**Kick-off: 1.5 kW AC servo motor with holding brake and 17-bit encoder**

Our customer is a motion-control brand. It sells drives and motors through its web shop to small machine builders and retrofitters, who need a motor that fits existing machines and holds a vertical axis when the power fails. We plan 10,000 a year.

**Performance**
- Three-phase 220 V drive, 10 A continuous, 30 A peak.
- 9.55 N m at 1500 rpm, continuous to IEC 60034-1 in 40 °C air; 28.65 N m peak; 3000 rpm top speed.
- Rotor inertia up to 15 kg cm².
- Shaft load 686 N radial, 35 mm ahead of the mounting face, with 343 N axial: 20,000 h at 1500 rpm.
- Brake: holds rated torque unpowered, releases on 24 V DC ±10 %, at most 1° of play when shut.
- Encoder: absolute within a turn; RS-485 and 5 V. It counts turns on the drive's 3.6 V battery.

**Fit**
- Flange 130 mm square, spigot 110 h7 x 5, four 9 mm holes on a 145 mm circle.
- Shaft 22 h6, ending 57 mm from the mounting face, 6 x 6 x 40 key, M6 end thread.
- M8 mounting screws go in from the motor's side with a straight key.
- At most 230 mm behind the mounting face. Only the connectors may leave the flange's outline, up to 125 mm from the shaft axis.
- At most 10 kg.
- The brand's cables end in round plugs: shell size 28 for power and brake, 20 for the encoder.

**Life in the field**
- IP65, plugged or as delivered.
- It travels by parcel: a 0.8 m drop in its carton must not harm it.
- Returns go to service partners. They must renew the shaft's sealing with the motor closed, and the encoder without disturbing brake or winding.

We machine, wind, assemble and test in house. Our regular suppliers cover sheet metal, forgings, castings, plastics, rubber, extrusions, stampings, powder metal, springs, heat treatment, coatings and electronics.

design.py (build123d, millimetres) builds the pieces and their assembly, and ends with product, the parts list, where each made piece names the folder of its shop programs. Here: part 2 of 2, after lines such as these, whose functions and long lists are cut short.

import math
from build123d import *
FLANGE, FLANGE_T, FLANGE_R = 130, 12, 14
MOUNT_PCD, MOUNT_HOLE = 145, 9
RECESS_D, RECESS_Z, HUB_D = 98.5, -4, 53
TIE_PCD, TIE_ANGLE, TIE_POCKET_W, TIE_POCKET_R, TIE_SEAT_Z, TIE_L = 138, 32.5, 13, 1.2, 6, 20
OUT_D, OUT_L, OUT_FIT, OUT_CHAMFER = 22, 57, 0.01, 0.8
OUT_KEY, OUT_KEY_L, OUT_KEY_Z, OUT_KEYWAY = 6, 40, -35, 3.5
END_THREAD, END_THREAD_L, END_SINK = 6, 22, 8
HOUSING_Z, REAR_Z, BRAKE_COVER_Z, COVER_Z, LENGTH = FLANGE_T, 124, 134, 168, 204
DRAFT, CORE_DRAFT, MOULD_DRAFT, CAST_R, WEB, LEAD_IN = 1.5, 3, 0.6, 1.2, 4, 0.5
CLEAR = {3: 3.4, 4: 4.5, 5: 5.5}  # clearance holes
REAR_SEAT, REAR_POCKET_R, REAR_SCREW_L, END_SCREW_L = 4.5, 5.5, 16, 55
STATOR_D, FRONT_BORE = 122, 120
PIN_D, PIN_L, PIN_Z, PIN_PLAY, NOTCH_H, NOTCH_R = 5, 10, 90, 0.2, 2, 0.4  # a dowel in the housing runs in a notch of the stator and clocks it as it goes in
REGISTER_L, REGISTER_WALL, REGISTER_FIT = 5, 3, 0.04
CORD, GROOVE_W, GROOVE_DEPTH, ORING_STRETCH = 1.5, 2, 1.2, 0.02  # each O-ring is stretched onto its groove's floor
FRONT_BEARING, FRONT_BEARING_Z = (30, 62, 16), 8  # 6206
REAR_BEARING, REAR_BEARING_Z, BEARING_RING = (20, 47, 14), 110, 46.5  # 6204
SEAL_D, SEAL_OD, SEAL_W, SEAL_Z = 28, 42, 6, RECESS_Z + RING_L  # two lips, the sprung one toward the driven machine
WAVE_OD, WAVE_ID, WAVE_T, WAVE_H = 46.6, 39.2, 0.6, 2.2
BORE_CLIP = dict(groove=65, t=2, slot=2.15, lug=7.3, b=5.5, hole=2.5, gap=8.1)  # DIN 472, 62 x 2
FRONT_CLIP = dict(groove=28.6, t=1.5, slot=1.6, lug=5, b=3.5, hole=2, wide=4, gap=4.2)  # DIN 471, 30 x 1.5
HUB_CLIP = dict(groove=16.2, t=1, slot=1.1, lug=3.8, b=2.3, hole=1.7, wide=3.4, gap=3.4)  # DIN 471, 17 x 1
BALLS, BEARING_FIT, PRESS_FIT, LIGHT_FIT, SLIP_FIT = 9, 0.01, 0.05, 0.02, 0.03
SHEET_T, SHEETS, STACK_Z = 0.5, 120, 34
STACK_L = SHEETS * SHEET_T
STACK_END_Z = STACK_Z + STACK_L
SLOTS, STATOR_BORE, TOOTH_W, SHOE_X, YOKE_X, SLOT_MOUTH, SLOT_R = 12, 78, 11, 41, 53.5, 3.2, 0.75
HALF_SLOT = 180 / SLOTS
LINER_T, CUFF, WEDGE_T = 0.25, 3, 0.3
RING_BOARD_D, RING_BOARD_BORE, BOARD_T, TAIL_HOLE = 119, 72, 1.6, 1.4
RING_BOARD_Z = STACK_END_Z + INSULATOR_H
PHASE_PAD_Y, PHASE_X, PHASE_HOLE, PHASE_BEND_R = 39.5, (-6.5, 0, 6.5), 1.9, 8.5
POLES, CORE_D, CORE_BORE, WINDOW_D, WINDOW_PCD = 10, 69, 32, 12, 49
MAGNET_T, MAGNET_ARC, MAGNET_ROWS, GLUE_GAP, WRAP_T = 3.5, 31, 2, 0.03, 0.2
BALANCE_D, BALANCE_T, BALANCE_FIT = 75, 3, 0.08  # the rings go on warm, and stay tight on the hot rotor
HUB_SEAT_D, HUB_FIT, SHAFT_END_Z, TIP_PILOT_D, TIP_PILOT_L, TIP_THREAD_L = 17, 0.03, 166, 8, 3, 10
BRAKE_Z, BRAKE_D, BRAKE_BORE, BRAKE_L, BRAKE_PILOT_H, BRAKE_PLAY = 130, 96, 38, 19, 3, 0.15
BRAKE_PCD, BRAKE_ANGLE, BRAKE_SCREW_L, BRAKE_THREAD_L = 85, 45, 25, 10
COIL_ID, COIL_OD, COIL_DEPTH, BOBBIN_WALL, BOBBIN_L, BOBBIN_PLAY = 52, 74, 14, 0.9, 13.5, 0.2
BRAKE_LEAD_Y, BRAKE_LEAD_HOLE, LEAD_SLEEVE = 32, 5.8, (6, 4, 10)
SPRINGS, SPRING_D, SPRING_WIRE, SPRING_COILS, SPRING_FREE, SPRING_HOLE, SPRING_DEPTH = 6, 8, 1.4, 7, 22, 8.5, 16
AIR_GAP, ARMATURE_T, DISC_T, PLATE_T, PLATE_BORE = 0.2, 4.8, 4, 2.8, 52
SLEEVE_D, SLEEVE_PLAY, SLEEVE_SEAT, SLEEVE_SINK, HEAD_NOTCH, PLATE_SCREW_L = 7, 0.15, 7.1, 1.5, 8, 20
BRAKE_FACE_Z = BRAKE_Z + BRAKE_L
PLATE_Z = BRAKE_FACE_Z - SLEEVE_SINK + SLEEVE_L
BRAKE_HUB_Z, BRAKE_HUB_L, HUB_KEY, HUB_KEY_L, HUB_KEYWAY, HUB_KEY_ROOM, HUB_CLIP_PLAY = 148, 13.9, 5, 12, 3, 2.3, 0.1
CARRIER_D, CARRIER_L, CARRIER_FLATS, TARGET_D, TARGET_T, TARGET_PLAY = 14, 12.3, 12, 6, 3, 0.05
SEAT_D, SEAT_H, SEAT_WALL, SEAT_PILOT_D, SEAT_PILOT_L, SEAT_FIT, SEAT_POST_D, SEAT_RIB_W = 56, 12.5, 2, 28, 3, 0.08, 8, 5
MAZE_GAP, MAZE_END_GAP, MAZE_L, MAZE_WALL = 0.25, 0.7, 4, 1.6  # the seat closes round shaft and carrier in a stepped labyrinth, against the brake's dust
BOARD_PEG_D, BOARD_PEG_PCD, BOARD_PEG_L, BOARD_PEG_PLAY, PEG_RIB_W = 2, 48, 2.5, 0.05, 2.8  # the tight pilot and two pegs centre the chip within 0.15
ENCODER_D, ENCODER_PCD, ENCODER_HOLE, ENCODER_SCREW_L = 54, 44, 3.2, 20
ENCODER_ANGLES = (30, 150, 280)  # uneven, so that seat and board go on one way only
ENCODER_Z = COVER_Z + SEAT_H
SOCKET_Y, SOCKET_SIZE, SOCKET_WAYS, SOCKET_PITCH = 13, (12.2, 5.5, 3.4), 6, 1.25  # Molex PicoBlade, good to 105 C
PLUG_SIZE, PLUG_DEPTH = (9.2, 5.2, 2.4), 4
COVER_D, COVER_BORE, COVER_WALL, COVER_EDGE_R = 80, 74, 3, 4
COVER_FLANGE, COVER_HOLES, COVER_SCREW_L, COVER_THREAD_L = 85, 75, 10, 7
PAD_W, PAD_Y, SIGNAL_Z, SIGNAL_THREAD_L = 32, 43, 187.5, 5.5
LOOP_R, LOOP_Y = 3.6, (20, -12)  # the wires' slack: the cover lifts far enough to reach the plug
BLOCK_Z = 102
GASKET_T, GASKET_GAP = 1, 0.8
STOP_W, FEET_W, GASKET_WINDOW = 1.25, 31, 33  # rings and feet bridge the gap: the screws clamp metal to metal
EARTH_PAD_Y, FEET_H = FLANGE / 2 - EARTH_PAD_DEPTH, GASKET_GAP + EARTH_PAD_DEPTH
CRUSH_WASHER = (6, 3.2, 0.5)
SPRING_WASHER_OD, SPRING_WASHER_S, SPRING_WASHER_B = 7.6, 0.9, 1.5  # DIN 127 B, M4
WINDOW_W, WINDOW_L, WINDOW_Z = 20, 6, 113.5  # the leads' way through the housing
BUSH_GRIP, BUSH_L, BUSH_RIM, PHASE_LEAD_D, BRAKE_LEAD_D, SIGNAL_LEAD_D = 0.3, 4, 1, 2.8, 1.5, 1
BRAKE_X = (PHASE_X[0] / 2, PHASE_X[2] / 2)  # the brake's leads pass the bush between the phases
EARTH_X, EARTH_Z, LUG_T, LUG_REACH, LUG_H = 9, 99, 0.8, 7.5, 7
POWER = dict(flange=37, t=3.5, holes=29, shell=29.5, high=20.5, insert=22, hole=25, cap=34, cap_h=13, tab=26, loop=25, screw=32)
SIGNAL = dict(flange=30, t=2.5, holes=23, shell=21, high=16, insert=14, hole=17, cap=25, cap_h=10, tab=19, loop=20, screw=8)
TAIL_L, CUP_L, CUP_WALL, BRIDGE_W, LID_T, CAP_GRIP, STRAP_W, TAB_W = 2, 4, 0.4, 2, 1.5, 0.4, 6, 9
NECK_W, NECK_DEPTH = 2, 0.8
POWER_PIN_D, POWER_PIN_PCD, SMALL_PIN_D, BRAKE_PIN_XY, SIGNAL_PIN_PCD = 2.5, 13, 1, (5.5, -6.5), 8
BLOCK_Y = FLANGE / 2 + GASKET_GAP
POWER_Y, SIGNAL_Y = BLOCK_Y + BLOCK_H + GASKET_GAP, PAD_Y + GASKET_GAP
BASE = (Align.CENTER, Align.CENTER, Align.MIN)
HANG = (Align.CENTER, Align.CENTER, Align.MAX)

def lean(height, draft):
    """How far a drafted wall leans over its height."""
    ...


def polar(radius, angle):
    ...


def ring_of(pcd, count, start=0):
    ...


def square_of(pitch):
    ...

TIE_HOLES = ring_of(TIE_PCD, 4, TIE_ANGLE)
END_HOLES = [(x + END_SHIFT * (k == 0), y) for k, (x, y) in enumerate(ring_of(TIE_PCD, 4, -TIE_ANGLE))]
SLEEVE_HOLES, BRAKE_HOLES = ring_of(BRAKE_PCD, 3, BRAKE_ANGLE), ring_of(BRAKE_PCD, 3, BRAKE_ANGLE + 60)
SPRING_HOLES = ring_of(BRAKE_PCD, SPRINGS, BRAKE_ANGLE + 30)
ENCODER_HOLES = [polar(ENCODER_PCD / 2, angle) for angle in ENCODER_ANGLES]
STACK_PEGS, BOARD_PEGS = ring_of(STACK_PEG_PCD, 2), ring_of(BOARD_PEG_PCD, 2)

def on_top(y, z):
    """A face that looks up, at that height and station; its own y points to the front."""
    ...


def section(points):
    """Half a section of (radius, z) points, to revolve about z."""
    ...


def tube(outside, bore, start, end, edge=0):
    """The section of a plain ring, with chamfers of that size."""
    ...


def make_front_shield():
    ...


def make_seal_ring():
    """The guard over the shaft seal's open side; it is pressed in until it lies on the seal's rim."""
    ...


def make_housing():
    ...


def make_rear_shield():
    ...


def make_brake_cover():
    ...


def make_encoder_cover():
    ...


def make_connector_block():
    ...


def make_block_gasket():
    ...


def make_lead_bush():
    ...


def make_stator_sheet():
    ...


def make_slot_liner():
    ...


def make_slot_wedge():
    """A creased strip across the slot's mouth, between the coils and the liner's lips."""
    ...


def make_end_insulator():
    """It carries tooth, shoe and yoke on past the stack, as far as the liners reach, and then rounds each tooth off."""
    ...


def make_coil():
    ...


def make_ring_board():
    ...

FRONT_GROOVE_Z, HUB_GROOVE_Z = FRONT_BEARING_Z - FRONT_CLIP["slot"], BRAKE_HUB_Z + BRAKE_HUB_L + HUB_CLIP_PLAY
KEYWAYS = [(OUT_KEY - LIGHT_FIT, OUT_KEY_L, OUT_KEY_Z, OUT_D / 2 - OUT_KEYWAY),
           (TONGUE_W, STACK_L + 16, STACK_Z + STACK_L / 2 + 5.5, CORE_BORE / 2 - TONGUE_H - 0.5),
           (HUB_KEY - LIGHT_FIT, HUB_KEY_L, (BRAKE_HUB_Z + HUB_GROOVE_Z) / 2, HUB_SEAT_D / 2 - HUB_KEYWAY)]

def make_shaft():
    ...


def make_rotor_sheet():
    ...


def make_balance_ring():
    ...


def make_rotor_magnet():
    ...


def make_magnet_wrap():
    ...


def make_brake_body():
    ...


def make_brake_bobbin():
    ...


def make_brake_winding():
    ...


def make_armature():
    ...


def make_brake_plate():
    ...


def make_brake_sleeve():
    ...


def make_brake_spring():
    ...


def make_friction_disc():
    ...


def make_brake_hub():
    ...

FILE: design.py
def carrier_outside():
    """From the stud's tip: thread, relief, pilot, body."""
    r, pilot, body, tip = END_THREAD / 2, (TIP_PILOT_D - SLIP_FIT) / 2, CARRIER_D / 2, -TIP_PILOT_L - TIP_THREAD_L
    return [(r - 0.7, tip), (r, tip + 0.7), (r, -TIP_PILOT_L - 2), (r - 0.7, -TIP_PILOT_L - 2), (r - 0.7, -TIP_PILOT_L), (pilot - 0.3, -TIP_PILOT_L), (pilot, 0.3 - TIP_PILOT_L),
            (pilot, 0), (body, 0), (body, CARRIER_L - LEAD_IN), (body - LEAD_IN, CARRIER_L)]


def make_magnet_carrier():
    with BuildPart() as carrier:
        revolve(section([(0, carrier_outside()[0][1]), *carrier_outside(), (0, CARRIER_L)]), Axis.Z)
        with Locations((0, 0, CARRIER_L)):
            Hole((TARGET_D + TARGET_PLAY) / 2, TARGET_T)
            with GridLocations(CARRIER_FLATS + 4, 0, 2, 1):
                Box(4, CARRIER_D, CARRIER_L / 2, align=HANG, mode=Mode.SUBTRACT)  # spanner flats
    return carrier.part


def seat_maze():
    """The labyrinth's bore, from the rear: round the carrier, across the shaft's end, round the shaft."""
    carrier, shaft, step = CARRIER_D / 2 + MAZE_GAP, HUB_SEAT_D / 2 + MAZE_GAP, SHAFT_END_Z + MAZE_END_GAP - COVER_Z
    return [(carrier + 0.05, MAZE_L), (carrier, step), (shaft, step), (shaft + 0.05, -MAZE_L)]


def make_encoder_seat():
    r, pilot, slope, maze = SEAT_D / 2, (SEAT_PILOT_D + SEAT_FIT) / 2, lean(SEAT_H, 1), seat_maze()
    collar, sleeve = maze[0][0] + MAZE_WALL, maze[-1][0] + MAZE_WALL
    with BuildPart() as seat:
        revolve(section([*maze, (sleeve - 0.1, -MAZE_L), (sleeve, 0), (pilot - MAZE_WALL - 0.1, 0), (pilot - MAZE_WALL, -SEAT_PILOT_L),
                         (pilot - LEAD_IN, -SEAT_PILOT_L), (pilot, LEAD_IN - SEAT_PILOT_L), (pilot, 0), (r, 0), (r - slope, SEAT_H),
                         (r - SEAT_WALL + slope, SEAT_H), (r - SEAT_WALL, SEAT_WALL, 0.8), (collar + 0.05, SEAT_WALL, 0.8), (collar, MAZE_L)]), Axis.Z)
        with BuildSketch():
            with Locations(*ENCODER_HOLES):
                Circle(SEAT_POST_D / 2 + slope)
            with Locations(*[Rot(Z=angle) * Pos(X=r - SEAT_WALL - 1) for angle in ENCODER_ANGLES]):
                Rectangle(3, SEAT_RIB_W)
            with PolarLocations(BOARD_PEG_PCD / 2 + 0.5, len(BOARD_PEGS)):
                SlotCenterToCenter(PEG_RIB_W - 1, PEG_RIB_W)
        extrude(amount=SEAT_H, taper=1)
        with Locations(*[(x, y, SEAT_H) for x, y in BOARD_PEGS]):
            Cylinder((BOARD_PEG_D - BOARD_PEG_PLAY) / 2, BOARD_PEG_L, align=BASE)
        chamfer(seat.edges().group_by(Axis.Z)[-1], 0.4)
        with Locations(*ENCODER_HOLES):
            Cone(CLEAR[3] / 2 + slope, CLEAR[3] / 2, SEAT_H, align=BASE, mode=Mode.SUBTRACT)
    return seat.part


def make_encoder_board():
    with BuildPart() as board:
        Cylinder(ENCODER_D / 2, BOARD_T, align=BASE)
        with Locations(*ENCODER_HOLES):
            Hole(ENCODER_HOLE / 2)
        with Locations(*BOARD_PEGS):
            Hole(BOARD_PEG_D / 2)
    return board.part


# Bought pieces


def make_screw(d, length, head, high, drive):
    """A socket cap, button or pan head screw; it bears on z = 0."""
    with BuildPart() as screw:
        top = {"cap": [(head / 2, 0.9 * high), (head / 2 - 0.1 * high, high)], "button": [(head / 2, 0.15 * high), (0.42 * head, 0.65 * high, d / 3), (0.26 * head, high)],
               "pan": [(head / 2, 0.8 * high, d / 4), (0.28 * head, high)]}[drive]
        revolve(section([(0, -length), (0.38 * d, -length), (d / 2, 0.12 * d - length), (d / 2, 0), (head / 2, 0), *top, (0, high)]), Axis.Z)
        with BuildSketch(Plane.XY.offset(high)):
            if drive == "pan":
                Rectangle(d, 0.25 * d)
                Rectangle(0.25 * d, d)
            else:
                RegularPolygon({3: 2.5, 4: 3 if drive == "cap" else 2.5, 5: 4}[d] / 2, 6, major_radius=False)
        extrude(amount=-0.55 * high, mode=Mode.SUBTRACT)
    return screw.part


def ball_race(bore, outside):
    """Pitch radius and ball radius of a deep groove bearing."""
    return (bore + outside) / 4, 0.15 * (outside - bore)


def make_bearing_inner(bore, outside, width):
    """The inner ring with its balls."""
    pitch, ball = ball_race(bore, outside)
    with BuildPart() as ring:
        revolve(tube(2 * pitch - 1.2 * ball, bore, 0, width, LEAD_IN), Axis.Z)
        with Locations((0, 0, width / 2)):
            with PolarLocations(pitch, BALLS):
                Sphere(ball)
    return ring.part


def make_bearing_outer(bore, outside, width):
    """The outer ring with both seals."""
    pitch, ball = ball_race(bore, outside)
    with BuildPart() as ring:
        revolve(tube(outside, 2 * pitch + 1.2 * ball, 0, width, LEAD_IN), Axis.Z)
        for z in (0.5, width - 1.5):
            revolve(tube(outside - 2, 2 * pitch - 1.2 * ball + 0.1, z, z + 1), Axis.Z)
        with Locations((0, 0, width / 2)):
            Torus(pitch, ball + 0.02, mode=Mode.SUBTRACT)
    return ring.part


def make_shaft_seal():
    """Its closed back, with the dust lip, lies on z = 0."""
    r, h, w = SEAL_D / 2, (SEAL_OD - SEAL_D) / 2, SEAL_W
    case = [(0.93, 0), (1, 0.1), (1, 0.9), (0.93, 1), (0.76, 1), (0.72, 0.95), (0.72, 0.28)]
    lip = [(0.3, 0.28), (0.25, 0.42), (0.3, 0.56), (0.41, 0.66), (0.3, 0.76), (0.36, 0.8), (0.36, 0.88), (0.3, 0.95), (0.23, 0.95), (0, 0.72), (0.205, 0.28), (0.21, 0.2), (0, 0.14), (0, 0.08), (0.25, 0)]
    with BuildPart() as seal:
        revolve(section([(r + a * h, b * w) for a, b in case] + [(r + a * w, b * w) for a, b in lip]), Axis.Z)
    return seal.part


def o_ring_size(bore):
    """The free size of the O-ring that seals that bore."""
    return round((bore - 2 * GROOVE_DEPTH) * (1 - ORING_STRETCH))


def make_o_ring(inside):
    """An O-ring as it is fitted, with that bore."""
    with BuildPart() as ring:
        Torus((inside + CORD) / 2, CORD / 2)
    return ring.part


def make_wave_washer():
    wave = (WAVE_H - WAVE_T) / 2
    rims = [Edge.make_spline([(*polar(d / 2, a), wave + wave * math.cos(math.radians(3 * a))) for a in range(0, 360, 10)], periodic=True) for d in (WAVE_ID, WAVE_OD)]
    with BuildPart() as washer:
        extrude(Face.make_surface_from_curves(*rims), amount=WAVE_T, dir=(0, 0, 1))
    return washer.part


def make_bore_circlip(groove, t, slot, lug, b, hole, gap):
    outer = groove / 2
    reach, across = outer - lug + hole, gap / 2 + hole
    turn = math.asin(across / reach)
    with BuildPart() as ring:
        with BuildSketch() as flat:
            Circle(outer + b)
            with Locations((0, -0.2 * b)):
                Circle(outer - 0.8 * b, mode=Mode.SUBTRACT)
            with Locations(Rot(Z=math.degrees(turn))):
                with Locations((-gap / 4, -outer)):
                    Rectangle(2 * hole + gap / 2, 2 * lug)
            mirror(about=Plane.YZ)
            Circle(outer, mode=Mode.INTERSECT)
            Rectangle(gap, 2 * outer, align=(Align.CENTER, Align.MAX), mode=Mode.SUBTRACT)
            fillet(flat.vertices(), 0.2 * b)
            with Locations(*[(side * across, -reach * math.cos(turn)) for side in (-1, 1)]):
                Circle(hole / 2, mode=Mode.SUBTRACT)
        extrude(amount=t)
    return ring.part


def make_shaft_circlip(groove, t, slot, lug, b, hole, wide, gap):
    inner, across = groove / 2, gap / 2 + wide / 2
    with BuildPart() as ring:
        with BuildSketch() as flat:
            with Locations((0, 0.2 * b)):
                Circle(inner + 0.8 * b)
            with Locations((-across, -0.6 * inner), (across, -0.6 * inner)):
                Rectangle(wide, inner + lug, align=(Align.CENTER, Align.MAX))
            Circle(inner + lug, mode=Mode.INTERSECT)
            Circle(inner, mode=Mode.SUBTRACT)
            Rectangle(gap, inner + 2 * lug, align=(Align.CENTER, Align.MAX), mode=Mode.SUBTRACT)
            fillet(flat.vertices(), 0.15 * b)
            down = math.sqrt((inner + lug - hole) ** 2 - across**2)
            with Locations((-across, -down), (across, -down)):
                Circle(hole / 2, mode=Mode.SUBTRACT)
        extrude(amount=t)
    return ring.part


def make_key(width, length):
    with BuildPart() as key:
        with BuildSketch():
            SlotOverall(length, width)
        extrude(amount=width)
        chamfer(key.edges().group_by(Axis.Z)[0] + key.edges().group_by(Axis.Z)[-1], 0.3)
    return key.part


def make_encoder_magnet():
    with BuildPart() as magnet:
        Cylinder(TARGET_D / 2, TARGET_T, align=BASE)
        chamfer(magnet.edges().filter_by(GeomType.CIRCLE), 0.2)
    return magnet.part


def make_encoder_socket():
    with BuildPart() as socket:
        Box(*SOCKET_SIZE, align=BASE)
        with Locations((0, SOCKET_SIZE[1] / 2, SOCKET_SIZE[2] / 2)):
            Box(PLUG_SIZE[0] - LIGHT_FIT, 2 * PLUG_DEPTH, PLUG_SIZE[2] - LIGHT_FIT, mode=Mode.SUBTRACT)
            Box(4, 2 * PLUG_DEPTH, SOCKET_SIZE[2], align=BASE, mode=Mode.SUBTRACT)  # the key's slot
    return socket.part


def make_encoder_plug():
    with BuildPart() as plug:
        Box(*PLUG_SIZE, align=(Align.CENTER, Align.MIN, Align.CENTER))
        Box(3.8, PLUG_SIZE[1], SOCKET_SIZE[2] / 2, align=(Align.CENTER, Align.MIN, Align.MIN))  # key
    return plug.part


def make_ring(outside, bore, length):
    """A flat washer or a length of tube."""
    with BuildPart() as ring:
        revolve(tube(outside, bore, 0, length), Axis.Z)
    return ring.part


def make_spring_washer_washer():
    with BuildPart() as washer:
        Cylinder(SPRING_WASHER_OD / 2, SPRING_WASHER_S, align=(Align.CENTER, Align.CENTER, Align.MIN))
        Cylinder(SPRING_WASHER_OD / 2 - SPRING_WASHER_B, 3 * SPRING_WASHER_S, mode=Mode.SUBTRACT)
        with Locations(Location((SPRING_WASHER_OD / 2, 0, SPRING_WASHER_S / 2), (30, 0, 0))):  # the slanting split
            Box(SPRING_WASHER_OD / 2, 0.12 * SPRING_WASHER_B + 0.1, 4 * SPRING_WASHER_S, mode=Mode.SUBTRACT)
    return washer.part


def make_stator_pin():
    with BuildPart() as pin:
        Cylinder(PIN_D / 2, PIN_L, align=BASE)
        chamfer(pin.edges().filter_by(GeomType.CIRCLE), LEAD_IN)
    return pin.part


def make_earth_lug():
    """A ring terminal, its barrel bent up."""
    with BuildPart() as lug:
        with BuildSketch():
            Circle(4)
            Rectangle(LUG_REACH + 2, 4, align=(Align.MAX, Align.CENTER))
            Circle(4.3 / 2, mode=Mode.SUBTRACT)
        extrude(amount=LUG_T)
        with Locations((-LUG_REACH, 0, LUG_T)):
            Cylinder(1.9, LUG_H - LUG_T, align=BASE)
    return lug.part


def flange_face(size):
    with BuildSketch() as sketch:
        RectangleRounded(size["flange"], size["flange"], 3)
        with Locations(*square_of(size["holes"])):
            Circle(CLEAR[3] / 2 - 0.1, mode=Mode.SUBTRACT)
    return sketch.sketch


def make_receptacle(size):
    """The shell of a square-flanged round receptacle; its flange stands on z = 0."""
    with BuildPart() as shell:
        extrude(flange_face(size), size["t"])
        Cylinder(size["shell"] / 2, size["high"], align=BASE)
        chamfer(shell.edges().group_by(Axis.Z)[-1], LEAD_IN)
        r, rim = size["shell"] / 2, size["high"] - size["cap_h"]
        revolve(section([(r, rim - NECK_W), (r - NECK_DEPTH, rim - NECK_W + NECK_DEPTH), (r - NECK_DEPTH, rim), (r, rim + NECK_DEPTH)]), Axis.Z, mode=Mode.SUBTRACT)  # the thread's run-out
        Cylinder(size["insert"] / 2 + 1, TAIL_L, align=HANG)
        Hole(size["insert"] / 2)
        with Locations((0, 0, size["high"])):
            Hole(size["shell"] / 2 - 2, size["high"] / 2)
            with Locations((0, size["shell"] / 2 - 2, -1)):
                Box(2, 2.5, size["high"] / 2, align=HANG)  # the key that turns the plug right
    return shell.part


POWER_PINS = ring_of(POWER_PIN_PCD, 4, 90)  # earth, U, V, W
BRAKE_PINS = [(side * BRAKE_PIN_XY[0], BRAKE_PIN_XY[1]) for side in (-1, 1)]
SIGNAL_PINS = [*ring_of(SIGNAL_PIN_PCD, 6), (0, 0)]


def earth_bridge_face():
    """The eye on the earth pin, with a tongue that bites into the shell, seen along the pins."""
    with BuildSketch(Plane.XY.offset(-TAIL_L)) as sketch:
        with Locations(POWER_PINS[0]):
            Circle(POWER_PIN_D / 2 + BRIDGE_W / 2)
            Rectangle(BRIDGE_W, POWER["insert"] / 2, align=(Align.CENTER, Align.MIN))
            Circle((POWER_PIN_D - LIGHT_FIT) / 2, mode=Mode.SUBTRACT)
        Circle((POWER["insert"] + LIGHT_FIT) / 2, mode=Mode.INTERSECT)
    return sketch.sketch


def make_earth_bridge():
    with BuildPart() as bridge:
        extrude(earth_bridge_face(), TAIL_L / 2)
    return bridge.part


def make_insert(size, pins):
    with BuildPart() as insert:
        with BuildSketch(Plane.XY.offset(-TAIL_L)):
            Circle((size["insert"] + LIGHT_FIT) / 2)
            for d, places in pins:
                with Locations(*places):
                    Circle((d - LIGHT_FIT) / 2, mode=Mode.SUBTRACT)
        extrude(amount=TAIL_L + size["high"] / 2)
    return insert.part


def make_power_insert():
    """Its skirt covers the contacts' crimp barrels."""
    pins = [(POWER_PIN_D, POWER_PINS), (SMALL_PIN_D, BRAKE_PINS)]
    upper, bridge = make_insert(POWER, pins), make_earth_bridge()
    with BuildPart() as insert:
        with BuildSketch(Plane.XY.offset(-TAIL_L)):
            Circle(POWER["insert"] / 2 - 0.2)
            for d, places in pins:
                with Locations(*places):
                    Circle(d / 2 + CUP_WALL + 0.1, mode=Mode.SUBTRACT)
        extrude(amount=-CUP_L)
        add(upper)
        add(bridge, mode=Mode.SUBTRACT)
    return insert.part


def make_pin(size, d):
    """A contact pin with its solder cup or crimp barrel."""
    with BuildPart() as pin:
        revolve(section([(0, -TAIL_L - CUP_L), (d / 2 + CUP_WALL, -TAIL_L - CUP_L), (d / 2 + CUP_WALL, -TAIL_L), (d / 2, -TAIL_L), (d / 2, size["high"] - 2, d / 3), (0, size["high"] - 2)]), Axis.Z)
    return pin.part


def make_cap_gasket(size):
    with BuildPart() as gasket:
        extrude(flange_face(size), GASKET_T)
        Hole(size["hole"] / 2 + STOP_W + 0.25)
    return gasket.part


def make_dust_cap(size):
    """A rubber cap with a pull tab, and the tether that runs to the gasket under the flange."""
    r, top, loop, edge = size["cap"] / 2, size["high"], size["loop"] - GASKET_T / 2, size["flange"] / 2
    with BuildPart() as cap:
        revolve(section([(0, top), (size["shell"] / 2 - CAP_GRIP, top), (size["shell"] / 2 - CAP_GRIP, top - size["cap_h"]), (r, top - size["cap_h"], 0.8), (r, top), (r + 0.5, top),
                         (r + 0.5, top + LID_T, 0.7), (0.7 * r, top + LID_T), (0.65 * r, top + LID_T - 0.5), (0, top + LID_T - 0.5)]), Axis.Z)
        with BuildSketch(Plane((1 - r, 0, top + 0.1), z_dir=(-0.1, 0, 1))):
            with Locations((r - size["tab"] + TAB_W / 2, 0)):
                Circle(TAB_W / 2 + 1)
                Rectangle(size["tab"] - r - TAB_W / 2 + 2, TAB_W + 2, align=(Align.MIN, Align.CENTER))
        extrude(amount=LID_T - 0.3)
        with BuildLine(Plane.XZ) as tether:
            Spline((r - 1, top + LID_T / 2), (loop, 0.55 * top), (edge + 0.45 * (loop - edge), 0.4), (edge, -GASKET_GAP / 2), tangents=[(1, -0.1), (-1, 0)])
        with BuildSketch(Plane(tether.line @ 0, x_dir=(0, 1, 0), z_dir=tether.line % 0)):
            Rectangle(STRAP_W, GASKET_T)
        sweep(path=tether.line)
    return cap.part


if __name__ == "__main__":
    motor = Plane((0, 0, FLANGE / 2), x_dir=(-1, 0, 0), z_dir=(0, 1, 0)).location

    def at(z, xy=(0, 0), turn=0):
        return motor * Pos(*xy, z) * Rot(Z=turn)

    def top(y, z, xy=(0, 0), lift=0):
        return motor * on_top(y, z).location * Pos(*xy, lift)

    flip, squeeze = Rot(X=180), -(GASKET_GAP + GASKET_T) / 2
    stator_sheet, rotor_sheet, liner, insulator, coil = make_stator_sheet(), make_rotor_sheet(), make_slot_liner(), make_end_insulator(), make_coil()
    magnet, balance_ring, spring, sleeve, body_ring = make_rotor_magnet(), make_balance_ring(), make_brake_spring(), make_brake_sleeve(), make_o_ring(STATOR_D - 2 * GROOVE_DEPTH)
    tie_screw, rear_screw, end_screw = [make_screw(5, length, 8.5, 5, "cap") for length in (TIE_L, REAR_SCREW_L, END_SCREW_L)]
    brake_screw, cover_screw = make_screw(4, BRAKE_SCREW_L, 7, 4, "cap"), make_screw(4, COVER_SCREW_L, 7, 4, "cap")
    plate_screw, encoder_screw = make_screw(4, PLATE_SCREW_L, 7.6, 2.2, "button"), make_screw(3, ENCODER_SCREW_L, 5.6, 2.4, "pan")
    block_screw, signal_screw = make_screw(3, POWER["screw"], 5.6, 2.4, "pan"), make_screw(3, SIGNAL["screw"], 5.6, 2.4, "pan")
    power_pin, brake_pin, signal_pin = make_pin(POWER, POWER_PIN_D), make_pin(POWER, SMALL_PIN_D), make_pin(SIGNAL, SMALL_PIN_D)
    crush_washer, wedge = make_ring(*CRUSH_WASHER), make_slot_wedge()
    plug_y, plug_z = SOCKET_Y + SOCKET_SIZE[1] / 2 - PLUG_DEPTH, ENCODER_Z + BOARD_T + SOCKET_SIZE[2] / 2

    assembly = Compound(children=[
        at(0) * make_front_shield(),  # Front shield-1
        at(RECESS_Z) * make_seal_ring(),  # Seal ring-1
        at(SEAL_Z + SEAL_W) * flip * make_shaft_seal(),  # Shaft seal-1
        at(FRONT_BEARING_Z) * make_bearing_outer(*FRONT_BEARING),  # Front bearing outer-1
        at(FRONT_BEARING_Z) * make_bearing_inner(*FRONT_BEARING),  # Front bearing inner-1
        at(FRONT_BEARING_Z + FRONT_BEARING[2]) * make_bore_circlip(**BORE_CLIP),  # Bore circlip-1
        at(FRONT_BEARING_Z - FRONT_CLIP["t"]) * make_shaft_circlip(**FRONT_CLIP),  # Front circlip-1
        at(HOUSING_Z + REGISTER_L / 2) * make_o_ring(FRONT_BORE - 2 * GROOVE_DEPTH),  # Front O-ring-1
        *[at(TIE_SEAT_Z, xy) * flip * tie_screw for xy in TIE_HOLES],  # Tie screw
        at(HOUSING_Z) * make_housing(),  # Housing-1
        *[at(STACK_Z + k * SHEET_T) * stator_sheet for k in range(SHEETS)],  # Stator sheet
        top(STATOR_D / 2 - NOTCH_H, PIN_Z) * make_stator_pin(),  # Stator pin-1
        *[at(STACK_Z - CUFF, turn=HALF_SLOT * (2 * k + 1)) * liner for k in range(SLOTS)],  # Slot liner
        *[at(STACK_Z - CUFF, turn=HALF_SLOT * (2 * k + 1)) * wedge for k in range(SLOTS)],  # Slot wedge
        at(STACK_Z) * flip * insulator,  # End insulator-1
        at(STACK_END_Z) * insulator,  # End insulator-2
        *[at(STACK_Z, turn=HALF_SLOT * 2 * k) * coil for k in range(SLOTS)],  # Coil
        at(RING_BOARD_Z) * make_ring_board(),  # Ring board-1
        at(0) * make_shaft(),  # Shaft-1
        top(KEYWAYS[0][3], KEYWAYS[0][2]) * Rot(Z=90) * make_key(OUT_KEY, OUT_KEY_L),  # Output key-1
        *[at(z) * balance_ring for z in (STACK_Z - BALANCE_T, STACK_END_Z)],  # Balance ring
        *[at(STACK_Z + k * SHEET_T) * rotor_sheet for k in range(SHEETS)],  # Rotor sheet
        *[at(STACK_Z + row * STACK_L / MAGNET_ROWS, turn=90 + 360 / POLES * k) * magnet for row in range(MAGNET_ROWS) for k in range(POLES)],  # Rotor magnet
        at(STACK_Z) * make_magnet_wrap(),  # Magnet wrap-1
        at(REAR_BEARING_Z) * make_bearing_outer(*REAR_BEARING),  # Rear bearing outer-1
        at(REAR_BEARING_Z) * make_bearing_inner(*REAR_BEARING),  # Rear bearing inner-1
        at(REAR_BEARING_Z + REAR_BEARING[2]) * make_wave_washer(),  # Wave washer-1
        at(REAR_BEARING_Z + REAR_BEARING[2] / 2) * make_o_ring(BEARING_RING),  # Bearing O-ring-1
        at(REAR_Z) * make_rear_shield(),  # Rear shield-1
        *[at(REAR_Z + REAR_SEAT, xy) * rear_screw for xy in TIE_HOLES],  # Rear screw
        *[at(z) * body_ring for z in (REAR_Z - REGISTER_L / 2, BRAKE_COVER_Z + REGISTER_L / 2)],  # Body O-ring
        at(BRAKE_Z) * make_brake_body(),  # Brake body-1
        at(BRAKE_FACE_Z - COIL_DEPTH) * make_brake_bobbin(),  # Brake bobbin-1
        at(BRAKE_FACE_Z - COIL_DEPTH) * make_brake_winding(),  # Brake winding-1
        at(BRAKE_FACE_Z - COIL_DEPTH - LEAD_SLEEVE[2], (0, BRAKE_LEAD_Y)) * make_ring(*LEAD_SLEEVE),  # Lead grommet-1
        *[at(BRAKE_FACE_Z, xy) * brake_screw for xy in BRAKE_HOLES],  # Brake screw
        *[at(BRAKE_FACE_Z - SPRING_DEPTH, xy) * spring for xy in SPRING_HOLES],  # Brake spring
        *[at(BRAKE_FACE_Z - SLEEVE_SINK, xy) * sleeve for xy in SLEEVE_HOLES],  # Brake sleeve
        at(BRAKE_FACE_Z + AIR_GAP) * make_armature(),  # Armature-1
        at(PLATE_Z - DISC_T, turn=90) * make_friction_disc(),  # Friction disc-1
        at(PLATE_Z) * make_brake_plate(),  # Brake plate-1
        *[at(PLATE_Z + PLATE_T, xy) * plate_screw for xy in SLEEVE_HOLES],  # Plate screw
        at(BRAKE_HUB_Z, turn=90) * make_brake_hub(),  # Brake hub-1
        top(KEYWAYS[2][3], KEYWAYS[2][2]) * Rot(Z=90) * make_key(HUB_KEY, HUB_KEY_L),  # Hub key-1
        at(HUB_GROOVE_Z) * make_shaft_circlip(**HUB_CLIP),  # Hub circlip-1
        at(BRAKE_COVER_Z) * make_brake_cover(),  # Brake cover-1
        *[at(COVER_Z, xy) * end_screw for xy in END_HOLES],  # End screw
        at(SHAFT_END_Z) * make_magnet_carrier(),  # Magnet carrier-1
        at(SHAFT_END_Z + CARRIER_L - TARGET_T) * make_encoder_magnet(),  # Encoder magnet-1
        at(COVER_Z) * make_encoder_seat(),  # Encoder seat-1
        at(ENCODER_Z) * make_encoder_board(),  # Encoder board-1
        *[at(ENCODER_Z + BOARD_T, xy) * encoder_screw for xy in ENCODER_HOLES],  # Encoder screw
        at(ENCODER_Z + BOARD_T, (0, SOCKET_Y)) * make_encoder_socket(),  # Encoder socket-1
        at(plug_z, (0, plug_y)) * make_encoder_plug(),  # Encoder plug-1
        at(COVER_Z + REGISTER_L / 2) * make_o_ring(COVER_BORE - 2 * GROOVE_DEPTH),  # Cover O-ring-1
        at(COVER_Z) * make_encoder_cover(),  # Encoder cover-1
        *[at(COVER_Z + WEB, xy) * cover_screw for xy in square_of(COVER_HOLES)],  # Cover screw
        top(SIGNAL_Y, SIGNAL_Z, lift=squeeze) * make_cap_gasket(SIGNAL),  # Signal gasket-1
        top(SIGNAL_Y, SIGNAL_Z) * make_receptacle(SIGNAL),  # Signal receptacle-1
        top(SIGNAL_Y, SIGNAL_Z) * make_insert(SIGNAL, [(SMALL_PIN_D, SIGNAL_PINS)]),  # Signal insert-1
        *[top(SIGNAL_Y, SIGNAL_Z, xy) * signal_pin for xy in SIGNAL_PINS],  # Signal pin
        *[top(SIGNAL_Y, SIGNAL_Z, xy, SIGNAL["t"]) * signal_screw for xy in square_of(SIGNAL["holes"])],  # Signal screw
        top(SIGNAL_Y, SIGNAL_Z) * make_dust_cap(SIGNAL),  # Signal cap-1
        top(EARTH_PAD_Y, WINDOW_Z) * make_lead_bush(),  # Lead bush-1
        top(EARTH_PAD_Y, EARTH_Z, (EARTH_X, 0)) * make_earth_lug(),  # Earth lug-1
        top(EARTH_PAD_Y, EARTH_Z, (EARTH_X, 0), LUG_T) * make_spring_washer_washer(),  # Lock washer-1
        top(EARTH_PAD_Y, EARTH_Z, (EARTH_X, 0), LUG_T + SPRING_WASHER_S) * make_screw(4, 6, 7, 4, "cap"),  # Earth screw-1
        top(BLOCK_Y, BLOCK_Z, lift=squeeze) * make_block_gasket(),  # Block gasket-1
        top(BLOCK_Y, BLOCK_Z) * make_connector_block(),  # Connector block-1
        top(POWER_Y, BLOCK_Z, lift=squeeze) * make_cap_gasket(POWER),  # Power gasket-1
        top(POWER_Y, BLOCK_Z) * make_receptacle(POWER),  # Power receptacle-1
        top(POWER_Y, BLOCK_Z) * make_power_insert(),  # Power insert-1
        top(POWER_Y, BLOCK_Z) * make_earth_bridge(),  # Earth bridge-1
        *[top(POWER_Y, BLOCK_Z, xy) * power_pin for xy in POWER_PINS],  # Power pin
        *[top(POWER_Y, BLOCK_Z, xy) * brake_pin for xy in BRAKE_PINS],  # Brake pin
        *[top(POWER_Y, BLOCK_Z, xy, POWER["t"]) * crush_washer for xy in square_of(POWER["holes"])],  # Crush washer
        *[top(POWER_Y, BLOCK_Z, xy, POWER["t"] + CRUSH_WASHER[2]) * block_screw for xy in square_of(POWER["holes"])],  # Block screw
        top(POWER_Y, BLOCK_Z) * make_dust_cap(POWER),  # Power cap-1
    ])

    def copies(name, count):
        return [f"{name}-{k + 1}" for k in range(count)]

    def spot(x, y, z):
        """A point of the motor's frame, as it stands."""
        return [-x, z, y + FLANGE / 2]

    def made(folder, material, finish, **more):
        return {"folder": folder, "material": material, "finish": finish, **more}

    def bought(name, material, finish, **more):
        return {"bought": name, "material": material, "finish": finish, **more}

    def steps(names, way, travel):
        return [{"put": [name], "from": way, "travel": travel} for name in names]

    def step(names, way, travel):
        return {"put": names, "from": way, "travel": travel}

    def lead(d, colour, *points):
        return {"d": d, "finish": f"{colour} plastic", "through": [["frame", spot(*p), way] for p, way in points]}

    def o_ring(bore, grams):
        return bought(f"O-ring {o_ring_size(bore)} x {CORD}, NBR 70, drawn as stretched in its groove", "rubber NBR", "black rubber", grams=grams)

    def through_bush(x):
        return [((x, EARTH_PAD_Y + lift, WINDOW_Z), UP) for lift in (-BUSH_L - 0.5, BUSH_RIM + 0.5)]

    def off_the_board(x):
        """Straight out of its hole in the ring board, and in an arch over the coils' tails toward the bush."""
        r = PHASE_BEND_R
        back = math.degrees(math.acos((1 + (WINDOW_Z - board_face) / r) / 2))
        return [((x, PHASE_PAD_Y + r - polar(r, a)[0], board_face + polar(r, a)[1]), [0, *polar(1, a)]) for a in (0, 45, 90, 90 + back)]

    def service_loop(x):
        """From the plug down over the board, and up again under the cover's roof."""
        high, low = LOOP_Y
        turns = [(high, UP), (high + LOOP_R, REAR), (high, DOWN), (low, DOWN), (low - LOOP_R, REAR), (low, UP), (high, UP)]
        return [((x, y, plug_z + k * LOOP_R), way) for k, (y, way) in zip((0, 1, 2, 2, 3, 4, 4), turns)]

    FRONT, REAR, UP, DOWN = [0, -1, 0], [0, 1, 0], [0, 0, 1], [0, 0, -1]
    BLACK, RUBBER = "#2a2f2f paint", "#34383c rubber"
    stator_sheets, rotor_sheets = copies("Stator sheet", SHEETS), copies("Rotor sheet", SHEETS)
    liners, wedges, coils, magnets = copies("Slot liner", SLOTS), copies("Slot wedge", SLOTS), copies("Coil", SLOTS), copies("Rotor magnet", POLES * MAGNET_ROWS)
    power_unit = "round receptacle, shell size 28, square flange, rear-release crimp contacts: 4 pins 25 A 500 V and 2 pins 5 A, earth pin bonded to the shell"
    signal_unit = "round receptacle, shell size 20, 7 pins 5 A, square flange"
    power_cap, signal_cap = "dust cap with tether and flange gasket for shell size 28", "dust cap with tether and flange gasket for shell size 20"
    cup_y, board_face = POWER_Y - TAIL_L - CUP_L, RING_BOARD_Z + BOARD_T
    signal_cup_y, brake_bend = SIGNAL_Y - TAIL_L - CUP_L, 9
    plug_ways, shell_r = [SOCKET_PITCH * (k - (SOCKET_WAYS - 1) / 2) for k in range(SOCKET_WAYS)], (SIGNAL["insert"] + 1) / 2

    product = {
        "name": "AC servo motor, 130 flange, 1.5 kW, with holding brake",
        "yearly": 10000,
        "pieces": {
            "Front shield": made("front_shield", "aluminium A380", BLACK),
            "Seal ring": made("seal_ring", "aluminium 6061-T6", "aluminium"),
            "Housing": made("housing", "aluminium 6063-T6", BLACK),
            "Rear shield": made("rear_shield", "aluminium A380", BLACK),
            "Brake cover": made("brake_cover", "aluminium A380", BLACK),
            "Encoder cover": made("encoder_cover", "aluminium A380", BLACK),
            "Connector block": made("connector_block", "aluminium A380", BLACK),
            "Block gasket": made("block_gasket", "rubber NBR", "black rubber"),
            "Lead bush": made("lead_bush", "silicone", "black rubber"),
            "Stator sheet": made("stator_sheet", "electrical steel M400-50A", "steel"),
            "End insulator": made("end_insulator", "PPS-GF40", "black plastic"),
            "Ring board": made("ring_board", "FR4", "green plastic"),
            "Shaft": made("shaft", "steel C45", "bright steel", threads=[{"male": False, "d": END_THREAD, "pitch": 1, "from": [0, 0, -OUT_L], "to": [0, 0, END_THREAD_L - OUT_L]}]),
            "Rotor sheet": made("rotor_sheet", "electrical steel M400-50A", "steel"),
            "Balance ring": made("balance_ring", "aluminium 5052-H32", "aluminium"),
            "Brake body": made("brake_body", "mild steel S235", "zinc steel"),
            "Brake bobbin": made("brake_bobbin", "PBT-GF30 V0", "black plastic"),
            "Armature": made("armature", "mild steel S235", "steel"),
            "Brake plate": made("brake_plate", "mild steel S235", "steel"),
            "Brake sleeve": made("brake_sleeve", "free-cutting steel 11SMnPb30", "steel"),
            "Brake spring": made("brake_spring", "spring steel", "steel"),
            "Friction disc": made("friction_disc", "bakelite", "#4a3a2c plastic"),  # a friction-filled phenolic of 0.35, and 0.28 at the least
            "Brake hub": made("brake_hub", "sintered steel", "steel"),
            "Magnet carrier": made("magnet_carrier", "aluminium 6061-T6", "aluminium", threads=[{"male": True, "d": END_THREAD, "pitch": 1, "from": [0, 0, -TIP_PILOT_L - 2], "to": [0, 0, -TIP_PILOT_L - TIP_THREAD_L]}]),
            "Encoder seat": made("encoder_seat", "PBT-GF30 V0", "black plastic"),
            "Encoder board": made("encoder_board", "FR4", "green plastic"),
            "Rotor magnet": bought("arc magnet NdFeB N38SH, R38 x R34.5 x 30, 31 degrees", "neodymium", "nickel", grams=15.4),
            # Coils, liners, wedges, wrap and brake winding: wire, paper and tape are bought on reels, and the maker winds, cuts and creases them
            "Coil": bought("enamelled copper wire 1.2 mm, class H, 5.5 m: 30 turns wound on the tooth", "copper", "copper", grams=55),
            "Slot liner": bought("slot insulation, aramid paper 0.25 mm, class H, creased", "aramid paper", "#e8e0c8 plastic", grams=0.8, flexible=True),
            "Slot wedge": bought("slot wedge, aramid paper 0.3 mm, class H, creased", "aramid paper", "#e8e0c8 plastic", grams=0.2, flexible=True),
            "Magnet wrap": bought("aramid banding tape 0.2 mm, resin-impregnated", "aramid fibre", "#b89a4a plastic", grams=4, flexible=True),
            "Brake winding": bought("enamelled copper wire 0.355 mm, 132 m: coil 24 V 25 W", "copper", "copper", grams=120),
            "Front bearing outer": bought("ball bearing 6206-2RS, 30 x 62 x 16", "bearing steel 100Cr6", "steel", grams=110),
            "Front bearing inner": bought("ball bearing 6206-2RS, 30 x 62 x 16", "bearing steel 100Cr6", "steel", grams=90),
            "Rear bearing outer": bought("ball bearing 6204-2RS, 20 x 47 x 14", "bearing steel 100Cr6", "steel", grams=60),
            "Rear bearing inner": bought("ball bearing 6204-2RS, 20 x 47 x 14", "bearing steel 100Cr6", "steel", grams=46),
            "Shaft seal": bought("rotary shaft seal 28 x 42 x 6, type AS, nbr", "rubber", "black rubber", grams=10),
            "Wave washer": bought("wave spring washer for bearing 6204, 46.6 x 39.2 x 0.6, 90 N", "spring steel", "bright steel", grams=2.3, flexible=True),
            "Bore circlip": bought("bore circlip DIN 472 62 x 2, groove 65 x 2.15", "spring steel", "blackened spring steel", grams=12, flexible=True),
            "Front circlip": bought("shaft circlip DIN 471 30 x 1.5, groove 28.6 x 1.6", "spring steel", "blackened spring steel", grams=3.3, flexible=True),
            "Hub circlip": bought("shaft circlip DIN 471 17 x 1, groove 16.2 x 1.1", "spring steel", "blackened spring steel", grams=0.8, flexible=True),
            "Output key": bought("parallel key DIN6885 A 6 x 6 x 40, steel C45", "steel C45", "bright steel", grams=10.9),
            "Hub key": bought("parallel key DIN6885 A 5 x 5 x 12, steel C45", "steel C45", "bright steel", grams=2.1),
            "Front O-ring": o_ring(FRONT_BORE, 0.8),
            "Body O-ring": o_ring(STATOR_D, 0.8),
            "Cover O-ring": o_ring(COVER_BORE, 0.5),
            "Bearing O-ring": {"bought": f"ORING {BEARING_RING}x{CORD}"},
            "Stator pin": {"bought": f"ISO2338 {PIN_D}x{PIN_L}"},
            "Lock washer": bought("spring lock washer M4, DIN 127 B, 4.1 x 7.6 x 0.9", "zinc steel", "zinc steel", grams=0.186),
            "Crush washer": bought("crush washer M3, 3.2 x 6 x 0.5, soft aluminium, black", "aluminium 1050-H14", BLACK, grams=0.03),
            # All screws but the earth screw go in with thread locker, which has no join of its own; the encoder's take 0.3 N m
            "Tie screw": {"bought": f"ISO4762 M5x{TIE_L}", "finish": "blackened steel"},
            "Rear screw": {"bought": f"ISO4762 M5x{REAR_SCREW_L}", "finish": "blackened steel"},
            "End screw": {"bought": f"ISO4762 M5x{END_SCREW_L}", "finish": "blackened steel"},
            "Brake screw": {"bought": f"ISO4762 M4x{BRAKE_SCREW_L}"},
            "Plate screw": {"bought": f"ISO7380 M4x{PLATE_SCREW_L}"},
            "Cover screw": {"bought": f"ISO4762 M4x{COVER_SCREW_L}", "finish": "blackened steel"},
            "Earth screw": {"bought": "ISO4762 M4x6"},
            "Encoder screw": {"bought": f"ISO7045 M3x{ENCODER_SCREW_L}"},
            "Block screw": {"bought": f"ISO7045 M3x{POWER['screw']}", "finish": "blackened steel"},
            "Signal screw": {"bought": f"ISO7045 M3x{SIGNAL['screw']}", "finish": "blackened steel"},
            "Encoder magnet": {"bought": f"MAGNET {TARGET_D}x{TARGET_T}"},  # magnetised across
            "Encoder socket": bought("Molex PicoBlade socket 53261-0671, 6 ways, 105 C", "PA6", "white plastic", grams=0.3),
            "Encoder plug": bought("Molex PicoBlade plug 51021-0600, 6 ways, 105 C", "PA6", "white plastic", grams=0.2),
            "Lead grommet": bought("silicone tube 6 x 4, cut 10 long", "silicone", "black rubber", grams=0.2),
            "Earth lug": bought("crimp ring terminal M4, 1.5-2.5 mm2, bent 90 degrees", "copper, tinned", "tin", grams=0.8),
            "Power receptacle": bought(power_unit, "zinc", BLACK, grams=42),
            "Power insert": bought(power_unit, "PBT-GF30 V0", "black plastic", grams=9),
            "Earth bridge": bought(power_unit, "phosphor bronze", "tin", grams=0.14),
            "Power pin": bought(power_unit, "brass", "silver", grams=1.1),
            "Brake pin": bought(power_unit, "brass", "silver", grams=0.2),
            "Signal receptacle": bought(signal_unit, "zinc", BLACK, grams=20),
            "Signal insert": bought(signal_unit, "PBT-GF30 V0", "black plastic", grams=2.4),
            "Signal pin": bought(signal_unit, "brass", "silver", grams=0.2),
            "Power cap": bought(power_cap, "rubber", RUBBER, grams=5.5),
            "Power gasket": bought(power_cap, "rubber", RUBBER, grams=1),
            "Signal cap": bought(signal_cap, "rubber", RUBBER, grams=2.8),
            "Signal gasket": bought(signal_cap, "rubber", RUBBER, grams=0.8),
        },
        "bodies": {
            "frame": ["Front shield-1"],
            # The friction disc turns with the hub and also floats along its splines, by the air gap
            "rotor": ["Shaft-1", "Output key-1", "Front bearing inner-1", "Rear bearing inner-1", "Front circlip-1", *copies("Balance ring", 2), *rotor_sheets, *magnets, "Magnet wrap-1",
                      "Hub key-1", "Brake hub-1", "Hub circlip-1", "Friction disc-1", "Magnet carrier-1", "Encoder magnet-1"],
            "armature": ["Armature-1"],
        },
        "joins": [
            ["Seal ring-1", "Front shield-1", "press"], ["Shaft seal-1", "Front shield-1", "press"],
            *[[a, b, "glue"] for stack in (stator_sheets, rotor_sheets) for a, b in zip(stack, stack[1:])],  # bonding varnish
            *[[sheet, "Housing-1", "press"] for sheet in stator_sheets],
            ["Stator pin-1", "Housing-1", "press"], ["Lead bush-1", "Housing-1", "press"],
            *[[sheet, "Shaft-1", "press"] for sheet in rotor_sheets + copies("Balance ring", 2)],
            *[[name, "End insulator-2", "glue"] for name in liners], *[[name, liner, "glue"] for name, liner in zip(wedges, liners)],  # impregnating varnish
            *[[name, end, "linked"] for name in coils for end in copies("End insulator", 2)],
            *[[name, "Ring board-1", "solder"] for name in coils],
            *[[name, rotor_sheets[k // POLES * SHEETS // MAGNET_ROWS + SHEETS // 4], "glue"] for k, name in enumerate(magnets)],  # each is glued to all sheets under it
            *[["Magnet wrap-1", name, "glue"] for name in magnets],
            ["Front bearing inner-1", "Shaft-1", "press"], ["Rear bearing inner-1", "Shaft-1", "press"],
            ["Front bearing outer-1", "Front shield-1", "glue"],  # retaining compound, good to 175 C
            ["Output key-1", "Shaft-1", "press"], ["Hub key-1", "Shaft-1", "press"], ["Brake hub-1", "Shaft-1", "press"],
            *[[name, "Power insert-1", "press"] for name in ["Power receptacle-1", *copies("Power pin", 4), *copies("Brake pin", 2)]],
            ["Earth bridge-1", "Power pin-1", "press"],
            *[[name, "Signal insert-1", "press"] for name in ["Signal receptacle-1", *copies("Signal pin", 7)]],
            ["Bore circlip-1", "Front shield-1", "snap"], ["Front circlip-1", "Shaft-1", "snap"], ["Hub circlip-1", "Shaft-1", "snap"],
            ["Brake winding-1", "Brake bobbin-1", "linked"], ["Brake bobbin-1", "Brake body-1", "glue"], ["Lead grommet-1", "Brake body-1", "press"],
            ["Magnet carrier-1", "Shaft-1", "glue"],  # thread locker, on its thread and pilot
            ["Encoder magnet-1", "Magnet carrier-1", "glue"], ["Encoder seat-1", "Brake cover-1", "press"], ["Encoder socket-1", "Encoder board-1", "solder"],
            ["Encoder plug-1", "Encoder socket-1", "press"],  # it holds by the friction ribs of its housing
        ],
        "joints": [
            {"name": "output", "type": "hinge", "on": "frame", "moves": "rotor", "at": spot(0, 0, 0), "axis": FRONT},
            {"name": "brake release", "type": "slide", "on": "frame", "moves": "armature", "at": spot(0, 0, BRAKE_FACE_Z), "axis": FRONT, "range": [0, AIR_GAP]},
        ],
        "stops": [{"joint": "brake release", "at": 0, "between": ["Armature-1", "Friction disc-1"]}, {"joint": "brake release", "at": AIR_GAP, "between": ["Armature-1", "Brake body-1"]}],
        "springs": [{"copy": name, "from": ["frame", spot(*xy, BRAKE_FACE_Z - SPRING_DEPTH)], "to": ["armature", spot(*xy, BRAKE_FACE_Z + AIR_GAP)]} for name, xy in zip(copies("Brake spring", SPRINGS), SPRING_HOLES)],
        "drives": [{"joint": "output", "by": ["Coil-1", "Rotor magnet-1"], "rated": 9.55, "peak": 28.65, "speed": 18000, "brake": True}],
        "tools": [{"on": "Shaft-1", "at": spot(0, 0, -OUT_L), "payload_kg": 70}],
        # Supply rails, all from the drive in its cabinet, which also holds the fuses, the overload trip, the stop circuit and the brake's relay and varistor:
        #   220 V three-phase, 10 A (30 A peak): power pins 2, 3, 4, leads U, V, W of 1.5 mm2, ring board, twelve coils in star
        #   protective earth: power pin 1, lead of 1.5 mm2, lug and earth screw on the housing's bare pad; the block by its bare feet on that pad; the receptacle's shell by the earth bridge
        #   24 V DC, 1.05 A: the two small power pins, leads of 0.5 mm2, brake winding; without it the springs close the brake
        #   5 V DC, 0.1 A, and the RS-485 pair: four of signal pins 2 to 7, wires, plug, encoder board; pin 1 is the screen, with a link to the shell
        #   3.6 V battery, about 10 uA with the drive off: the other two signal pins, wires, plug, the encoder's turn counter
        # The six leads to the power receptacle end in crimped contacts that click into its keyed insert; they are cut 30 longer than drawn and fold into the block
        "cables": [
            *[lead(PHASE_LEAD_D, colour, *off_the_board(x), *through_bush(x), ((pin[0], cup_y, BLOCK_Z - pin[1]), UP)) for colour, x, pin in zip(("red", "white", "black"), PHASE_X, POWER_PINS[1:])],
            lead(PHASE_LEAD_D, "green", ((EARTH_X - LUG_REACH, EARTH_PAD_Y + LUG_H, EARTH_Z), UP), ((0, cup_y, BLOCK_Z - POWER_PINS[0][1]), UP)),
            *[lead(BRAKE_LEAD_D, colour, ((side, BRAKE_LEAD_Y, BRAKE_FACE_Z - COIL_DEPTH + 1), FRONT), ((side, BRAKE_LEAD_Y, WINDOW_Z + brake_bend), FRONT), ((x, BRAKE_LEAD_Y + brake_bend, WINDOW_Z), UP),
                   *through_bush(x), ((pin[0], cup_y, BLOCK_Z - pin[1]), UP))
              for colour, side, x, pin in zip(("blue", "brown"), (-1, 1), BRAKE_X, BRAKE_PINS)],
            *[lead(SIGNAL_LEAD_D, colour, ((x, plug_y + PLUG_SIZE[1], plug_z), UP), *service_loop(x), ((pin[0], signal_cup_y, SIGNAL_Z - pin[1]), UP))
              for colour, x, pin in zip(("brown", "orange", "blue", "black", "yellow", "red"), plug_ways, sorted(SIGNAL_PINS[:SOCKET_WAYS], key=lambda p: (round(p[0]), p[1])))],
            lead(SIGNAL_LEAD_D, "grey", ((0, signal_cup_y, SIGNAL_Z), DOWN), ((0, signal_cup_y - shell_r / 2, SIGNAL_Z - shell_r / 2), FRONT), ((0, signal_cup_y, SIGNAL_Z - shell_r), UP),
                 ((0, SIGNAL_Y - TAIL_L, SIGNAL_Z - shell_r), UP)),
        ],
        "order": [
            {"group": "housing", "steps": [{"put": ["Housing-1"]}, step(["Stator pin-1"], UP, 8)]},
            {"group": "stator", "steps": [
                {"put": stator_sheets[:1]}, *steps(stator_sheets[1:], REAR, 2), step(["End insulator-1"], FRONT, 6), step(["End insulator-2"], REAR, 6), step(liners, REAR, 80),
                {"put": coils, "in_place": "wound"}, step(wedges, REAR, 80), step(["Ring board-1"], REAR, 6), step(["@housing"], FRONT, 105)]},
            {"group": "rotor", "steps": [
                {"put": rotor_sheets[:1]}, *steps(rotor_sheets[1:], REAR, 2), step(["Balance ring-1"], FRONT, 2), step(["Shaft-1"], FRONT, 140), step(["Balance ring-2"], REAR, 75),
                *[step([name], [-math.cos(turn), 0, math.sin(turn)], 3) for name, turn in zip(magnets, MAGNET_ROWS * [math.radians(90 + 360 / POLES * k) for k in range(POLES)])],
                {"put": ["Magnet wrap-1"], "in_place": "wound"}, step(["Rear bearing inner-1", "Rear bearing outer-1"], REAR, 60),
                step(["Hub key-1"], UP, 6), step(["Brake hub-1"], REAR, 20), step(["Hub circlip-1"], REAR, 6)]},
            {"group": "brake coil", "steps": [{"put": ["Brake bobbin-1"]}, {"put": ["Brake winding-1"], "in_place": "wound"}]},
            # The brake is closed under a press with its disc on a centring mandrel, and its gap and torque are tested, before it goes on
            {"group": "brake", "steps": [
                {"put": ["Brake body-1"]}, step(["@brake coil"], REAR, 16), step(["Lead grommet-1"], FRONT, 6), step(copies("Brake sleeve", 3), REAR, 4), step(copies("Brake spring", SPRINGS), REAR, 20),
                step(["Armature-1"], REAR, 12), step(["Friction disc-1"], REAR, 6), step(["Brake plate-1"], REAR, 4), step(copies("Plate screw", 3), REAR, 25)]},
            {"group": "rear end", "steps": [
                {"put": ["Rear shield-1"]}, step(["Body O-ring-1"], FRONT, 20), step(["Body O-ring-2"], REAR, 6), step(["Wave washer-1"], FRONT, 20), step(["Bearing O-ring-1"], FRONT, 12),
                step(["@brake"], REAR, 20), step(copies("Brake screw", 3), REAR, 42)]},
            {"group": "end", "steps": [{"put": ["Brake cover-1"]}, step(["Cover O-ring-1"], REAR, 6)]},
            {"group": "tip", "steps": [{"put": ["Magnet carrier-1"]}, step(["Encoder magnet-1"], REAR, 5)]},
            {"group": "encoder", "steps": [{"put": ["Encoder board-1"]}, step(["Encoder socket-1"], REAR, 5)]},
            # The signal receptacle comes to the cover with its wires on; only their plug is left to push in
            {"group": "cover", "steps": [
                {"put": ["Encoder cover-1"]}, step(["Signal gasket-1"], UP, 5), step(["Signal receptacle-1", "Signal insert-1", *copies("Signal pin", 7)], UP, 10),
                step(copies("Signal screw", 4), UP, 25), step(["Signal cap-1"], UP, 22)]},
            {"group": "front end", "steps": [
                {"put": ["Front shield-1"]}, step(["Front bearing inner-1", "Front bearing outer-1"], REAR, 25), step(["Bore circlip-1"], REAR, 8), step(["Front O-ring-1"], REAR, 20)]},
            {"put": ["@rotor"]}, step(["@front end"], FRONT, 90), step(["Front circlip-1"], FRONT, 70), step(["Shaft seal-1"], FRONT, 65), step(["Seal ring-1"], FRONT, 60),
            step(["@stator"], REAR, 160), step(copies("Tie screw", 4), FRONT, 25), step(["@rear end"], REAR, 60), step(copies("Rear screw", 4), REAR, 25),
            step(["@end"], REAR, 35), step(copies("End screw", 4), REAR, 60),
            step(["@tip"], REAR, 22), step(["Encoder seat-1"], REAR, 15), step(["@encoder"], REAR, 5), step(copies("Encoder screw", 3), REAR, 22), step(["Encoder plug-1"], UP, 7),
            step(["@cover"], REAR, 22), step(copies("Cover screw", 4), REAR, 12),
            step(["Lead bush-1"], UP, 8), step(["Earth lug-1"], UP, 5), step(["Lock washer-1"], UP, 8), step(["Earth screw-1"], UP, 14),
            step(["Block gasket-1"], UP, 10), step(["Connector block-1"], UP, 10), step(["Power gasket-1"], UP, 5),
            step(["Power receptacle-1", "Power insert-1", "Earth bridge-1", *copies("Power pin", 4), *copies("Brake pin", 2)], UP, 10),
            step(copies("Crush washer", 4), UP, 20), step(copies("Block screw", 4), UP, 50), step(["Power cap-1"], UP, 25),
            step(["Output key-1"], UP, 6),
        ],
        "show": [{"move": {"brake release": AIR_GAP}, "seconds": 0.4}, {"move": {"output": 90}, "seconds": 0.8}, {"move": {"output": -180}, "seconds": 1.2},
                 {"move": {"output": 900}, "seconds": 2.4, "steady": True}, {"move": {"output": 1080}, "seconds": 0.8}, {"move": {"brake release": 0}, "seconds": 0.4}],
        "stands": False,
        "mounted": ["Front shield-1"],
        "spec": {
            "size": [FLANGE, LENGTH + OUT_L, None],
            "grams": 8700,
            "volts": 220, "watts": 1500, "ip": 65,
            "mates": [["Front shield-1", f"PCD {MOUNT_PCD}"], ["Shaft-1", f"M{END_THREAD}"]],
            "loads": [{"on": "Shaft-1", "newtons": 686, "way": [0, 0, -1], "at": spot(0, 0, OUT_KEY_Z)}, {"on": "Shaft-1", "newtons": 343, "way": REAR, "at": spot(0, 0, -OUT_L)},
                      {"joint": "output", "newton_metres": 28.65}],
        },
    }
